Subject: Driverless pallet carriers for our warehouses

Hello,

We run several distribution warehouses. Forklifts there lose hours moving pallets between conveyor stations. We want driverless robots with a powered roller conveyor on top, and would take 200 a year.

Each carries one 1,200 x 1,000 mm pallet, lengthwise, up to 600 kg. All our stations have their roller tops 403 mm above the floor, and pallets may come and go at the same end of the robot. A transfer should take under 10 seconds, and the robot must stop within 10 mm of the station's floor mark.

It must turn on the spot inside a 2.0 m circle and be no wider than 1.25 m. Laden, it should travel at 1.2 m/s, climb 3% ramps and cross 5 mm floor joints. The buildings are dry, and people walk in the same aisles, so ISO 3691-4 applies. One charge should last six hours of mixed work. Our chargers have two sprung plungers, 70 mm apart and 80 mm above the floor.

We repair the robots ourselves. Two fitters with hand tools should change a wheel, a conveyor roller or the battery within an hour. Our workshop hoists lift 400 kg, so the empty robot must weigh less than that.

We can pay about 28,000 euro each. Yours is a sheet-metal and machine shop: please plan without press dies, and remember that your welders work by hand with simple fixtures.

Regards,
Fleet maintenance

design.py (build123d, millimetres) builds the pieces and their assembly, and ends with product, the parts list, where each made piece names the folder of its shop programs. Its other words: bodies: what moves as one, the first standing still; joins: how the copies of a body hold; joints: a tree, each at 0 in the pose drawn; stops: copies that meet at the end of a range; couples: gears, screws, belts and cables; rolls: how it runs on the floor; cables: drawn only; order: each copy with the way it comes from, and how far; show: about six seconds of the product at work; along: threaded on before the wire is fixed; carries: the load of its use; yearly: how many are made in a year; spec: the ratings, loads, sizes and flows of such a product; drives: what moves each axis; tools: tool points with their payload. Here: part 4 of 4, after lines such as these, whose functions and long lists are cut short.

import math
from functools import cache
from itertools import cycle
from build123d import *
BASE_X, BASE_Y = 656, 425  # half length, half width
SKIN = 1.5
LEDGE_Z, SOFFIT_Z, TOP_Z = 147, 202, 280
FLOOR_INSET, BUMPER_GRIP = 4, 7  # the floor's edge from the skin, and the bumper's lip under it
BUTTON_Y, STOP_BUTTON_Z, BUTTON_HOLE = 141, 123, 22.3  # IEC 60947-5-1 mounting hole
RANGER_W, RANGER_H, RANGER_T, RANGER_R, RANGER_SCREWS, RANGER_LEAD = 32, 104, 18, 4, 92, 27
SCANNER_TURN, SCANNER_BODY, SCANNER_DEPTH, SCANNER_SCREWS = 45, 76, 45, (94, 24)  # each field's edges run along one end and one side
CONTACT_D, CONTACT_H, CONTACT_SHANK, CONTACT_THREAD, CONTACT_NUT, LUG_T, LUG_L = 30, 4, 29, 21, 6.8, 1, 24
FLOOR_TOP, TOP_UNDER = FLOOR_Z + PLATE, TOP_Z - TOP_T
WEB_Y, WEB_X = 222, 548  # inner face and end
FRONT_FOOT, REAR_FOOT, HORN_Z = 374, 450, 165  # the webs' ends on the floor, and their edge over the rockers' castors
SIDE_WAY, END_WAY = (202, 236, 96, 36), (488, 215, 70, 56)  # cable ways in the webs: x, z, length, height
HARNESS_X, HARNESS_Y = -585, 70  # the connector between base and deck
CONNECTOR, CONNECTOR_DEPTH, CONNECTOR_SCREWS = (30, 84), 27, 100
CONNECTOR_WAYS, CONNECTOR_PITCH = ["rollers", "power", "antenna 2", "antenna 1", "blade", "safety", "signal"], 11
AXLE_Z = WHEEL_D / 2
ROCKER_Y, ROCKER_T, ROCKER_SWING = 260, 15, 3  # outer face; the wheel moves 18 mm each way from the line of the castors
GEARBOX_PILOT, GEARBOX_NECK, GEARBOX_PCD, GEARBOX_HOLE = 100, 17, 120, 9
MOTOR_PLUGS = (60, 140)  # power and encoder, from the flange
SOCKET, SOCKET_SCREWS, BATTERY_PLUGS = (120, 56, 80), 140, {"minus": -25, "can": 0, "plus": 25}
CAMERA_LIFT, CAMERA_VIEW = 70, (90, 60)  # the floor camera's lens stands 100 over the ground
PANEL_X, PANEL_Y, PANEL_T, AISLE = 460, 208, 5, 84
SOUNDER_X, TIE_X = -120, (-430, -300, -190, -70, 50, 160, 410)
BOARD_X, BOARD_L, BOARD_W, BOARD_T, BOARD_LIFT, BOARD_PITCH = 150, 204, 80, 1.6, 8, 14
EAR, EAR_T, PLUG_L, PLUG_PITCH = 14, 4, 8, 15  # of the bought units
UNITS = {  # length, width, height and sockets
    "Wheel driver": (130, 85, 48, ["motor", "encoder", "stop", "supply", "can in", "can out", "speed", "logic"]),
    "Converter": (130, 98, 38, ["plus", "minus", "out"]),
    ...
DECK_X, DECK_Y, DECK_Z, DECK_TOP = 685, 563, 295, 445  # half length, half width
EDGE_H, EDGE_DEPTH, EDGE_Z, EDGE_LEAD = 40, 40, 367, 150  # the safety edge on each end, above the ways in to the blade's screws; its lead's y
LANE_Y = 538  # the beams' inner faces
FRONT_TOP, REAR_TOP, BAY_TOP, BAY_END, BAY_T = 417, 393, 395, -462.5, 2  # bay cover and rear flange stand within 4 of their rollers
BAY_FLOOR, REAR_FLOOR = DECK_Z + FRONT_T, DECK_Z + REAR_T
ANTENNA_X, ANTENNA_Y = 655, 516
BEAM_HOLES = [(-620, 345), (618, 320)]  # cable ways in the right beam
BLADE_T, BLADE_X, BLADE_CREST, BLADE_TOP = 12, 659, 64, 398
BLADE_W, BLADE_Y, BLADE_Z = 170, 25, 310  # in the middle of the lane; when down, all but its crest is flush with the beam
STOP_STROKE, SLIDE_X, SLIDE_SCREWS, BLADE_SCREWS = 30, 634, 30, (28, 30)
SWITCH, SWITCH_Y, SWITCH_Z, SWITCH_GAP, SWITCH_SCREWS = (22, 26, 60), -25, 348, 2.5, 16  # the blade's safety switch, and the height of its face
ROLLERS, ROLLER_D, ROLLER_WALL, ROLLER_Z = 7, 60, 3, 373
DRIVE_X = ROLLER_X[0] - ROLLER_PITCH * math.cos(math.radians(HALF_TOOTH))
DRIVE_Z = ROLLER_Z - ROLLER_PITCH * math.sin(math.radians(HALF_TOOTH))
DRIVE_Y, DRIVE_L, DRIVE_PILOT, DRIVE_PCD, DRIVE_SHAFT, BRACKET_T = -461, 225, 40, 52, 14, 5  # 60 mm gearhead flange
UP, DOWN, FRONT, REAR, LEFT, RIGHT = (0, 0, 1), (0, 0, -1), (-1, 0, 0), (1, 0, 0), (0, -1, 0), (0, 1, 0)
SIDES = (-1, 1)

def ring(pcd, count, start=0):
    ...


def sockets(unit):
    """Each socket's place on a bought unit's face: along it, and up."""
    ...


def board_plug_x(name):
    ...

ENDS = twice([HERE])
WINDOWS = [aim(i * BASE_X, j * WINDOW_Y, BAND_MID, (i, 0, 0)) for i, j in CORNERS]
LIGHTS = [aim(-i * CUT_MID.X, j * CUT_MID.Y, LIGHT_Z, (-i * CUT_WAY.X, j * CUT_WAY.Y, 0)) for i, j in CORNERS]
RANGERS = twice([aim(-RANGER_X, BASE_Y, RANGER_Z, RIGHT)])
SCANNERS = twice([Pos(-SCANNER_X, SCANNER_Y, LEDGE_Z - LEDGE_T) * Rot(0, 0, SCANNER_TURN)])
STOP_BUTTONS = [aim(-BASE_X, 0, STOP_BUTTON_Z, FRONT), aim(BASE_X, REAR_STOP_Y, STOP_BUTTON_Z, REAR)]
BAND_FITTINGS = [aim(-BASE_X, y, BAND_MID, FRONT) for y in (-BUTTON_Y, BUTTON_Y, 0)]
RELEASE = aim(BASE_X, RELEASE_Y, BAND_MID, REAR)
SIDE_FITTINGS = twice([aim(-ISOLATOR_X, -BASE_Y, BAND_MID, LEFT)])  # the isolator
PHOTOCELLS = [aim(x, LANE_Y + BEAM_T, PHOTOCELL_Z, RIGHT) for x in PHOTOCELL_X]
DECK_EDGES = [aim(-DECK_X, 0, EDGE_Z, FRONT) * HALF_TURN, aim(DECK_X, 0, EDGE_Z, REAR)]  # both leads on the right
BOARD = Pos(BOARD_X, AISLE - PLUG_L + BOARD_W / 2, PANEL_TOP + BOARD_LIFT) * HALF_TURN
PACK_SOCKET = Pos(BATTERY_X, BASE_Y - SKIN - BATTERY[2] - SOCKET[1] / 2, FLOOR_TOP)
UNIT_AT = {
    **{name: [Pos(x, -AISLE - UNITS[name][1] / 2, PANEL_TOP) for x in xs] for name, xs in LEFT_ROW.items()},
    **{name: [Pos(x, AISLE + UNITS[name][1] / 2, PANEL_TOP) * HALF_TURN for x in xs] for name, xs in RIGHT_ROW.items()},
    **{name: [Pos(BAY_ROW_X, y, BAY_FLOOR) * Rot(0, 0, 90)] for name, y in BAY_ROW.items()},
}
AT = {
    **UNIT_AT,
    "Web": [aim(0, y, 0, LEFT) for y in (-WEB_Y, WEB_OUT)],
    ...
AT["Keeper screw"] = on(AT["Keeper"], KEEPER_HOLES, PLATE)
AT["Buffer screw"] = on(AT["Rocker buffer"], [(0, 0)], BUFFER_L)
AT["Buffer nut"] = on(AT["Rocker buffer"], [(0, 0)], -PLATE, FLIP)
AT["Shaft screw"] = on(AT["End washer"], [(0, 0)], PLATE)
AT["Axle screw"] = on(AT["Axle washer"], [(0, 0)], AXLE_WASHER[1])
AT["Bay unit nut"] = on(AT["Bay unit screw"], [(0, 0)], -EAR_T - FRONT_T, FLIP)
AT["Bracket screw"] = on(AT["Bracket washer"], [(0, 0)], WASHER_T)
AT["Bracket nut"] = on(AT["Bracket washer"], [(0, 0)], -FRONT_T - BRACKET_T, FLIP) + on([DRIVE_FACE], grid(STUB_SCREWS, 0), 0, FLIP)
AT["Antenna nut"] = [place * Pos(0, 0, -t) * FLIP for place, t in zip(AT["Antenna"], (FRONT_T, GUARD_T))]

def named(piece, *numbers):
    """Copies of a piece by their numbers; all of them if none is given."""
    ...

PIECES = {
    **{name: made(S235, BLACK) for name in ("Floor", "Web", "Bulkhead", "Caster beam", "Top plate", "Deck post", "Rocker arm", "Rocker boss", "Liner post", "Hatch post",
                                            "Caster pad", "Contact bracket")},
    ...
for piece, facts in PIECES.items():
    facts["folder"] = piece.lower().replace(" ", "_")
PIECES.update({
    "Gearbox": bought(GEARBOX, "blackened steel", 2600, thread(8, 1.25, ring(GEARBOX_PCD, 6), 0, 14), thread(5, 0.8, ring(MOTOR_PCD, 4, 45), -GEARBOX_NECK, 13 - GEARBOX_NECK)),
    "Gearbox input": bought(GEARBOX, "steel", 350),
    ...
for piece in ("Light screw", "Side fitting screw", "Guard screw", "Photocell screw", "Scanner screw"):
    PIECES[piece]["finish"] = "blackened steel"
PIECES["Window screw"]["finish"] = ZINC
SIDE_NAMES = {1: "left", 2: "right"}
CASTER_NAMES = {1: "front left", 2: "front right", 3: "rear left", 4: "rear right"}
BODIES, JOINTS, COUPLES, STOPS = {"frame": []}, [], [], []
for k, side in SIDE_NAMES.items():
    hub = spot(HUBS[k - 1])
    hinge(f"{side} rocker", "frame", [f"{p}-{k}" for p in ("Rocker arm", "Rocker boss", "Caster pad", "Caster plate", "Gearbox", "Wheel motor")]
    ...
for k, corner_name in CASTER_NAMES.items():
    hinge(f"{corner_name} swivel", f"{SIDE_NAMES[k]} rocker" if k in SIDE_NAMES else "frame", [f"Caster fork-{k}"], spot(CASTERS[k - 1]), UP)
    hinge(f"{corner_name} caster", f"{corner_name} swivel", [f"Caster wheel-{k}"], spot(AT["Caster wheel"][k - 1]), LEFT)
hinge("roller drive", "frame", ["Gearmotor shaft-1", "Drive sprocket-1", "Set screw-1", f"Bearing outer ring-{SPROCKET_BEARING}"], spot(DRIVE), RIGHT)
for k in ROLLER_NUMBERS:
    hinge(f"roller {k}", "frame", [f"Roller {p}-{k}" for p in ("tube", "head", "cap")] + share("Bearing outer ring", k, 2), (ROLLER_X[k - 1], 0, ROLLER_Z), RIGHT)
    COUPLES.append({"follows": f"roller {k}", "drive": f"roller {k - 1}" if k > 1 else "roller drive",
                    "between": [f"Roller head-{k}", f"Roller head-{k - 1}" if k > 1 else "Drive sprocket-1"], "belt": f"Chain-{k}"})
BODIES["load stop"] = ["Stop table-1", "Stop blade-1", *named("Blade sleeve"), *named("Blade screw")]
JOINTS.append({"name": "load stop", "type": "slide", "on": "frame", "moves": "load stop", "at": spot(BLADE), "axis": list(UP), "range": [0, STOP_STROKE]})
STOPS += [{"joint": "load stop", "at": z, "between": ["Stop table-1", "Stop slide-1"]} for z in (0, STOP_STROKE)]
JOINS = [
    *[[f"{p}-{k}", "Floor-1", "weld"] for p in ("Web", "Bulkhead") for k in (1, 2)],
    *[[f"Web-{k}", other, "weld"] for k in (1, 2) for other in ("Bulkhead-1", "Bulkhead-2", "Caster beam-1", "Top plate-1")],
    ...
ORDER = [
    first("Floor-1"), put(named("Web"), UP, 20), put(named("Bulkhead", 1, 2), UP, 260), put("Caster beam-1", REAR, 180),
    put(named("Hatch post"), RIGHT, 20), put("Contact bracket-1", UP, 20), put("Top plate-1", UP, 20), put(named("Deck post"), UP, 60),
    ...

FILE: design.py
# Supply rails
#   48 V battery rail: pack (60 A, 120 A peak) - its socket - 80 A fuse - isolator, in 10 mm2.
#   48 V charge rail: contacts - ring lugs - the socket - the pack's own switched and fused charge port (20 A), in 6 mm2. The contacts are dead off the charger.
#   48 V drive rail: isolator - contactor 1 - contactor 2 - bus block; 40 A to each wheel driver and the brake chopper (4 mm2), 20 A to the roller driver (2.5 mm2).
#     Contactor 1 closes first, the precharge relay fills the drivers' capacitors through 22 ohm (2.5 A at most), and then contactor 2 closes.
#   24 V rail: isolator - converter (10 A; 10 mm2 as far as its input fuse) - board, which fuses it and shares it out.
#     The wheel drivers' logic and brakes take it through the brake release unit, so that they stay alive when the contactors are open.
#   5 V for the cameras comes from the computer's USB.
# Wheel motors: phases and 24 V brake by the motor lead, encoder by its own lead, each from its wheel driver, which passes the encoder's two channels to the safety controller.
# Roller motor: phases and brake by the motor lead, Hall sensors by their own, from the roller driver, whose two torque-off channels are wired to the safety controller.
# Safety controller: stop buttons, bumpers, deck edges, scanners, rangers, blade switch, reset button, wheel speeds and the contactors' mirror contacts are its inputs.
#   It picks the scanners' fields by speed and direction. When the computer asks to dock, over the network, it takes the shortest field and holds the speed under 0.04 m/s.
#   Travel: the wheels have torque only while the blade switch says "up". The roller driver's torque is then off, its brake closed, and the load stop without supply.
#   Transfer: rollers and load stop are released only while both wheels stand, with their torque off and their brakes closed, and the fields are free.
#   A field or ranger that trips takes the rollers' torque off and closes their brake, and cuts the load stop. It has the wheels ramp down at 1 m/s2,
#   then takes their torque off (safe stop 1); their brakes close at rest and the contactors stay in.
#   A stop button, bumper or deck edge does the same, and then opens both contactors. Only if a ramp fails do the brakes close on turning wheels.
# Brake release: while the button in the rear band is held, the unit's own cells lift both wheel brakes with the torque off, with or without the battery.
# Light bars, sounder and start button: the board. Cameras: the computer. Scanner data and radio: the network switch. There is no fan.
# The seven leads to the deck pass one blind-mate connector, which parts when the deck is lifted.
# The two deck edges are in series, on cores of the deck's safety lead.
CABLES = []
RED, SHEATH, ORANGE, GREEN, YELLOW, BLUE, SIGNAL = (f"{colour} rubber" for colour in ("#c02018", "black", "#e07018", "#2c8a3c", "#e0c020", "#2858b0", "#85878a"))
BEND = 3.5  # diameters
POWER_LANES, SIGNAL_LANES = cycle(range(-44, -5, 9)), cycle(range(2, 48, 5))


def lead(d, finish, *points, start="frame"):
    """A cable through corner points, with a bend at each; from a moving body it hangs free as far as the end of its first bend."""
    points = [Vector(p) for p in points]
    ways = [(b - a).normalized() for a, b in zip(points, points[1:])]
    through = [(points[0], ways[0])]
    for point, come, go in zip(points[1:], ways, ways[1:]):
        reach = max(BEND * d * math.tan(math.radians(come.get_angle(go)) / 2), 2 * d)
        through += [(point - come * reach, come), (point + go * reach, go)]
    through.append((points[-1], ways[-1]))
    if start != "frame":
        del through[1]
    CABLES.append({"d": d, "finish": finish, "through": [[start if k == 0 else "frame", [round(v, 2) for v in p], [round(v, 4) for v in way]] for k, (p, way) in enumerate(through)]})


def point_on(place, x=0, y=0, z=0):
    return (place * Pos(x, y, z)).position


def plug(unit, socket, k=1):
    if unit == "Board":
        return point_on(BOARD, board_plug_x(socket), BOARD_W / 2 - 2, BOARD_T + 3)
    x, z = sockets(unit)[socket]
    return point_on(UNIT_AT[unit][k - 1], x, UNITS[unit][1] / 2 + PLUG_L, z)


def turn_to(socket, lane):
    """From a lane of the aisle into a socket."""
    return [(socket.X, lane, socket.Z), socket]


def patch(d, finish, a, b, lanes=SIGNAL_LANES):
    """From one unit on the panel to another."""
    if a.Y * b.Y < 0 and abs(a.X - b.X) < 2 * BEND * d + 5:
        lead(d, finish, a, (a.X, a.Y * 0.6, a.Z), (b.X, b.Y * 0.6, b.Z), b)
    else:
        lane = next(lanes)
        lead(d, finish, *turn_to(a, lane)[::-1], *turn_to(b, lane))


def from_band(d, finish, socket, *route, lanes=SIGNAL_LANES):
    """From a fitting in the band: across to the aisle, and along it."""
    lane, last = next(lanes), Vector(route[-1])
    lead(d, finish, *route, (last.X, lane, last.Z), *turn_to(socket, lane))


def from_skirt(d, finish, socket, *route):
    """From a fitting under the ledge: across to the middle, up past the panel's end, and along the aisle."""
    lane, last = next(SIGNAL_LANES), Vector(route[-1])
    middle = [(last.X, lane, last.Z)] if abs(last.Y) > 100 else []
    lead(d, finish, *route, *middle, (last.X, lane, socket.Z), *turn_to(socket, lane))


def from_below(d, finish, socket, point, lanes):
    """Up through a hole in the panel."""
    lead(d, finish, point, (point[0], point[1], socket.Z), *turn_to(socket, next(lanes)))


def to_deck(d, finish, socket, way, lanes, *route):
    """From the panel to the base's socket, and on from the deck's plug in the motor bay."""
    lane, y, z = next(lanes), HARNESS_Y + (CONNECTOR_WAYS.index(way) - 3) * CONNECTOR_PITCH, TOP_Z - 18
    lead(d, finish, *turn_to(socket, lane)[::-1], (-PANEL_X, lane, socket.Z), (-PANEL_X - 70, y, z), (HARNESS_X + CONNECTOR[0] / 2, y, z))
    lead(d, finish, (HARNESS_X, y, BAY_FLOOR + CONNECTOR_DEPTH), (HARNESS_X, y, BAY_LANE_Z), *route)


def in_bay(socket, x):
    return [(x, socket.Y, socket.Z), socket]


def into_beam(k):
    """The k-th of seven places in the right beam's front grommet, the last in its middle: the approach, and the turn inside the beam."""
    x, z = (a + b for a, b in zip(BEAM_HOLES[0], [*ring(10, 6, 180), (0, 0)][k]))
    return [(x, LANE_Y - 60, z), (x, BEAM_LANE_Y, z)]


def out_of_beam(dx, dz=0):
    x, z = BEAM_HOLES[1]
    return [(x + dx, BEAM_LANE_Y, z + dz), (x + dx, LANE_Y - 60, z + dz)]


BAY_LANE_X, BAY_LANE_Z, BEAM_LANE_Y = -632, 360, LANE_Y + 17
BATTERY_AT = {name: tuple(point_on(PACK_SOCKET, x, 0, SOCKET[2] + 10)) for name, x in BATTERY_PLUGS.items()}
from_below(6, RED, plug("Main fuse", "in"), BATTERY_AT["plus"], POWER_LANES)
from_below(6, SHEATH, plug("Bus block", "minus"), BATTERY_AT["minus"], POWER_LANES)
from_below(4, SIGNAL, plug("Board", "battery"), BATTERY_AT["can"], SIGNAL_LANES)
for x, socket in ((-20, plug("Main fuse", "out")), (0, plug("Contactor", "in")), (20, plug("Converter", "plus"))):
    from_band(6, RED, socket, point_on(SIDE_FITTINGS[0], x, 0, -SKIN - 45), lanes=POWER_LANES)
patch(6, RED, plug("Contactor", "out"), plug("Contactor", "in", 2), POWER_LANES)
patch(6, RED, plug("Contactor", "out", 2), plug("Bus block", "plus"), POWER_LANES)
patch(6, SHEATH, plug("Bus block", "return"), plug("Converter", "minus"), POWER_LANES)
patch(3, RED, plug("Contactor", "in", 2) + Vector(0, 0, 4.5), plug("Precharge relay", "in"), POWER_LANES)
patch(3, RED, plug("Precharge relay", "out"), plug("Bus block", "precharge"), POWER_LANES)
patch(4, YELLOW, plug("Safety controller", "precharge"), plug("Precharge relay", "coil"))
patch(7, SHEATH, plug("Bus block", "chopper"), plug("Brake chopper", "bus"), POWER_LANES)
patch(5, SHEATH, plug("Converter", "out"), plug("Board", "supply"))
for finish, lug, s in zip((RED, SHEATH), AT["Contact lug"], SIDES):
    start, port = point_on(lug, 0, -LUG_L, 3), point_on(PACK_SOCKET, SOCKET[0] / 2, 12 * s, SOCKET[2] - 15)
    lead(5, finish, start, (start.X, start.Y, STOP_BUTTON_Z), (WEB_X, start.Y, STOP_BUTTON_Z), (REAR_FOOT, port.Y, port.Z), port)
for k, side in SIDE_NAMES.items():
    s = SIDES[k - 1]
    patch(7, SHEATH, plug("Bus block", f"driver {k}"), plug("Wheel driver", "supply", k), POWER_LANES)
    for d, finish, name, depth, x, lane in ((8, ORANGE, "motor", MOTOR_PLUGS[0], -115, 16), (5, GREEN, "encoder", MOTOR_PLUGS[1], -80, 6)):
        socket, y, z = plug("Wheel driver", name, k), s * (ROCKER_Y - GEARBOX_NECK - depth), AXLE_Z + 48
        lead(d, finish, (-18, y, z), (x, y, z), (x, s * lane, z), (x, s * lane, socket.Z), *turn_to(socket, s * lane), start=f"{side} rocker")
    for name, unit, socket in (("coil", "Contactor", "coil"), ("mirror", "Contactor", "mirror"), ("driver", "Wheel driver", "stop"), ("speed", "Wheel driver", "speed")):
        patch(4, YELLOW, plug("Safety controller", f"{name} {k}"), plug(unit, socket, k))
    patch(4, SHEATH, plug("Brake release", f"driver {k}"), plug("Wheel driver", "logic", k))
    button, end = STOP_BUTTONS[k - 1], ENDS[k - 1]
    from_skirt(4, YELLOW, plug("Safety controller", f"stop {k}"), point_on(button, z=-40), point_on(button, z=-172))
    from_skirt(4, YELLOW, plug("Safety controller", f"bumper {k}"), *[point_on(end, x, 60, FLOOR_TOP + 4.5) for x in (FLOOR_INSET + 6 - BASE_X, -492)])
    route = [point_on(RANGERS[k - 1], x, -RANGER_LEAD, z) for x, z in ((0, -8), (0, -40), (-40, -100))]
    from_band(4, YELLOW, plug("Safety controller", f"ranger {k}"), *route, (route[-1].X, route[-1].Y, END_WAY[1]))
    for finish, unit, x, riser in ((YELLOW, "Safety controller", 6, 470), (BLUE, "Network switch", -6, 480)):  # they rise outboard of the castor's pad
        outlet, turn = (point_on(SCANNERS[k - 1], x, -SCANNER_BODY / 2 - out, -32) for out in (0, 11))
        from_band(5, finish, plug(unit, f"scanner {k}"), outlet, turn, *[(s * riser, turn.Y, z) for z in (turn.Z, END_WAY[1])])
for unit, name in (("Safety controller", "safety"), ("Navigation computer", "navigation"), ("Network switch", "switch"), ("Brake release", "drives")):
    patch(4, SHEATH, plug("Board", name), plug(unit, "supply"))
patch(5, BLUE, plug("Navigation computer", "switch"), plug("Network switch", "navigation"))
patch(5, BLUE, plug("Network switch", "radio"), plug("Radio", "switch"))
patch(5, BLUE, plug("Network switch", "safety"), plug("Safety controller", "network"))
patch(4, YELLOW, plug("Brake release", "safety"), plug("Safety controller", "release"))
patch(4, SIGNAL, plug("Navigation computer", "can"), plug("Wheel driver", "can in"))
patch(4, SIGNAL, plug("Wheel driver", "can out"), plug("Wheel driver", "can in", 2))
for k, (window, light) in enumerate(zip(WINDOWS, LIGHTS), 1):
    from_band(4, SHEATH, plug("Navigation computer", f"camera {k}"), point_on(window, z=-SKIN - 22), point_on(window, z=-54))
    from_band(4, SIGNAL, plug("Board", f"light {k}"), point_on(light, z=-SKIN - 12), point_on(light, z=-45))
for button, socket in zip((*BAND_FITTINGS[:2], RELEASE), (plug("Board", "start"), plug("Safety controller", "reset"), plug("Brake release", "button"))):
    from_band(4, SIGNAL, socket, point_on(button, z=-40), point_on(button, z=-88))
lead(4, SHEATH, point_on(BAND_FITTINGS[2], z=-40), point_on(BAND_FITTINGS[2], z=-120), *turn_to(plug("Navigation computer", "lens"), 0))
from_band(5, BLUE, plug("Navigation computer", "service"), point_on(SIDE_FITTINGS[1], z=-SKIN - 30))
from_below(4, SHEATH, plug("Navigation computer", "floor"), (0, 0, FLOOR_TOP + CAMERA_LIFT + 50), SIGNAL_LANES)
from_below(4, SIGNAL, plug("Board", "sounder"), (SOUNDER_X, 0, FLOOR_TOP + 34), SIGNAL_LANES)
to_deck(7, SHEATH, plug("Bus block", "deck"), "power", POWER_LANES, (BAY_LANE_X, HARNESS_Y - 70, BAY_LANE_Z), *in_bay(plug("Roller driver", "supply"), BAY_LANE_X))
to_deck(5, SIGNAL, plug("Board", "deck"), "signal", SIGNAL_LANES, (HARNESS_X, HARNESS_Y + 80, BAY_LANE_Z), *in_bay(plug("Deck terminal", "base"), HARNESS_X))
to_deck(4, YELLOW, plug("Safety controller", "deck"), "safety", SIGNAL_LANES,
        (HARNESS_X - 20, HARNESS_Y + 55, BAY_LANE_Z), *in_bay(plug("Deck terminal", "safety"), HARNESS_X - 20))
TO_EDGES = ([(-640, EDGE_LEAD, EDGE_Z)],
            [(BEAM_HOLES[0][0], 200, EDGE_Z), *into_beam(6), *out_of_beam(0, -5), (BEAM_HOLES[1][0], EDGE_LEAD, BEAM_HOLES[1][1] - 5), (655, EDGE_LEAD, EDGE_Z)])
for edge, dx, route in zip(DECK_EDGES, (6, 12), TO_EDGES):  # from the safety lead's way in the plug
    x, y = HARNESS_X + dx, HARNESS_Y + (CONNECTOR_WAYS.index("safety") - 3) * CONNECTOR_PITCH
    lead(4, YELLOW, (x, y, BAY_FLOOR + CONNECTOR_DEPTH), (x, y, EDGE_Z), *route, point_on(edge, EDGE_LEAD, z=-8))
to_deck(4, YELLOW, plug("Safety controller", "rollers"), "rollers", SIGNAL_LANES, (HARNESS_X, HARNESS_Y - 90, BAY_LANE_Z), *in_bay(plug("Roller driver", "stop"), HARNESS_X))
to_deck(4, YELLOW, plug("Safety controller", "blade"), "blade", SIGNAL_LANES, (BEAM_HOLES[0][0] + 6, HARNESS_Y + 50, BAY_LANE_Z), *into_beam(5), *out_of_beam(0, 5),
        *[(x, SWITCH_Y, BEAM_HOLES[1][1] + 5) for x in (BEAM_HOLES[1][0], BLADE_X - SWITCH_GAP - SWITCH[0])])
to_deck(4, SHEATH, plug("Radio", "antenna 1"), "antenna 1", SIGNAL_LANES,
        (BEAM_HOLES[0][0], HARNESS_Y + 35, BAY_LANE_Z), (-ANTENNA_X, HARNESS_Y + 120, BAY_LANE_Z), (-ANTENNA_X, ANTENNA_Y, BAY_LANE_Z), point_on(AT["Antenna"][0], z=-14))
to_deck(4, SHEATH, plug("Radio", "antenna 2"), "antenna 2", SIGNAL_LANES, (BAY_LANE_X, HARNESS_Y + 20, BAY_LANE_Z), *into_beam(4), *out_of_beam(-3),
        (BEAM_HOLES[1][0] - 3, 160 - ANTENNA_Y, BEAM_HOLES[1][1]), (ANTENNA_X, 70 - ANTENNA_Y, REAR_FLOOR + 10), (ANTENNA_X, -ANTENNA_Y, REAR_FLOOR + 10), point_on(AT["Antenna"][1], z=-14))
for d, finish, name, x in ((6, ORANGE, "motor", 10), (4, GREEN, "hall", -10)):
    lead(d, finish, (DRIVE_X + x, DRIVE_Y + DRIVE_L, DRIVE_Z), (DRIVE_X + x, DRIVE_Y + DRIVE_L + 40, DRIVE_Z), *in_bay(plug("Roller driver", name), DRIVE_X + x))
lead(4, SIGNAL, *in_bay(plug("Deck terminal", "driver"), BAY_LANE_X - 12)[::-1], *in_bay(plug("Roller driver", "can"), BAY_LANE_X - 12))
for k, cell in enumerate(PHOTOCELLS):
    entry, outlet = into_beam(k), point_on(cell, 35, -9, 8)
    lead(4, SIGNAL, *in_bay(plug("Deck terminal", f"photocell {k + 1}"), entry[0][0])[::-1], *entry, (outlet.X, BEAM_LANE_Y, entry[1][2]), outlet)
lead(4, SHEATH, *in_bay(plug("Deck terminal", "load stop"), into_beam(3)[0][0])[::-1], *into_beam(3), *out_of_beam(3),
     *[(x, BLADE_Y + y, BEAM_HOLES[1][1]) for x, y in ((BEAM_HOLES[1][0] + 3, 68), (SLIDE_X + 9, 40), (SLIDE_X + 9, 25))])

PAYLOAD = 600
product = {
    "name": "Mobile robot with roller deck, 600 kg",
    "yearly": 200,
    "pieces": PIECES,
    "bodies": BODIES,
    "joins": JOINS,
    "joints": JOINTS,
    "stops": STOPS,
    "couples": COUPLES,
    "drives": [
        *[{"joint": f"{side} wheel", "by": [f"Wheel motor-{k}", f"Wheel rotor-{k}"], "rated": 45, "peak": 130, "speed": 900, "brake": True} for k, side in SIDE_NAMES.items()],
        {"joint": "roller drive", "by": ["Gearmotor-1", "Gearmotor shaft-1"], "rated": 40, "peak": 64, "speed": 400, "brake": True},
        {"joint": "load stop", "by": ["Stop slide-1", "Stop table-1"], "rated": 50, "peak": 80, "speed": 60, "brake": True},
    ],
    "tools": [{"on": "Roller axle-3", "at": [0, 0, ROLLER_Z + ROLLER_D / 2], "payload_kg": PAYLOAD}],
    "rolls": {"along": list(FRONT), "wheels": [*[[f"{side} wheel", f"Tyre-{k}"] for k, side in SIDE_NAMES.items()],
                                               *[[f"{name} caster", f"Caster wheel-{k}"] for k, name in CASTER_NAMES.items()]]},
    "carries": [{"on": named("Roller tube", 1, 2, 3, 4, 5, 6), "newtons": round(PAYLOAD * 9.81)}],
    "cables": CABLES,
    "order": ORDER,
    "show": [
        {"move": {"load stop": STOP_STROKE}, "seconds": 0.6},
        {"move": {"roll": 600}, "seconds": 2},
        {"move": {"load stop": 0}, "seconds": 0.6},
        {"move": {"roller drive": 900}, "seconds": 2.4, "steady": True},
        {"move": {"roll": 0}, "seconds": 1.6},
    ],
    "spec": {"size": [2 * (DECK_X + EDGE_DEPTH), 2 * DECK_Y, None], "grams": 300000, "volts": 48, "run_hours": 6,
             "loads": [{"on": "Stop blade-1", "newtons": 2130, "way": list(REAR), "at": [BLADE_X, BLADE_Y, REAR_TOP]}]},  # the rollers' peak push on a pallet
}
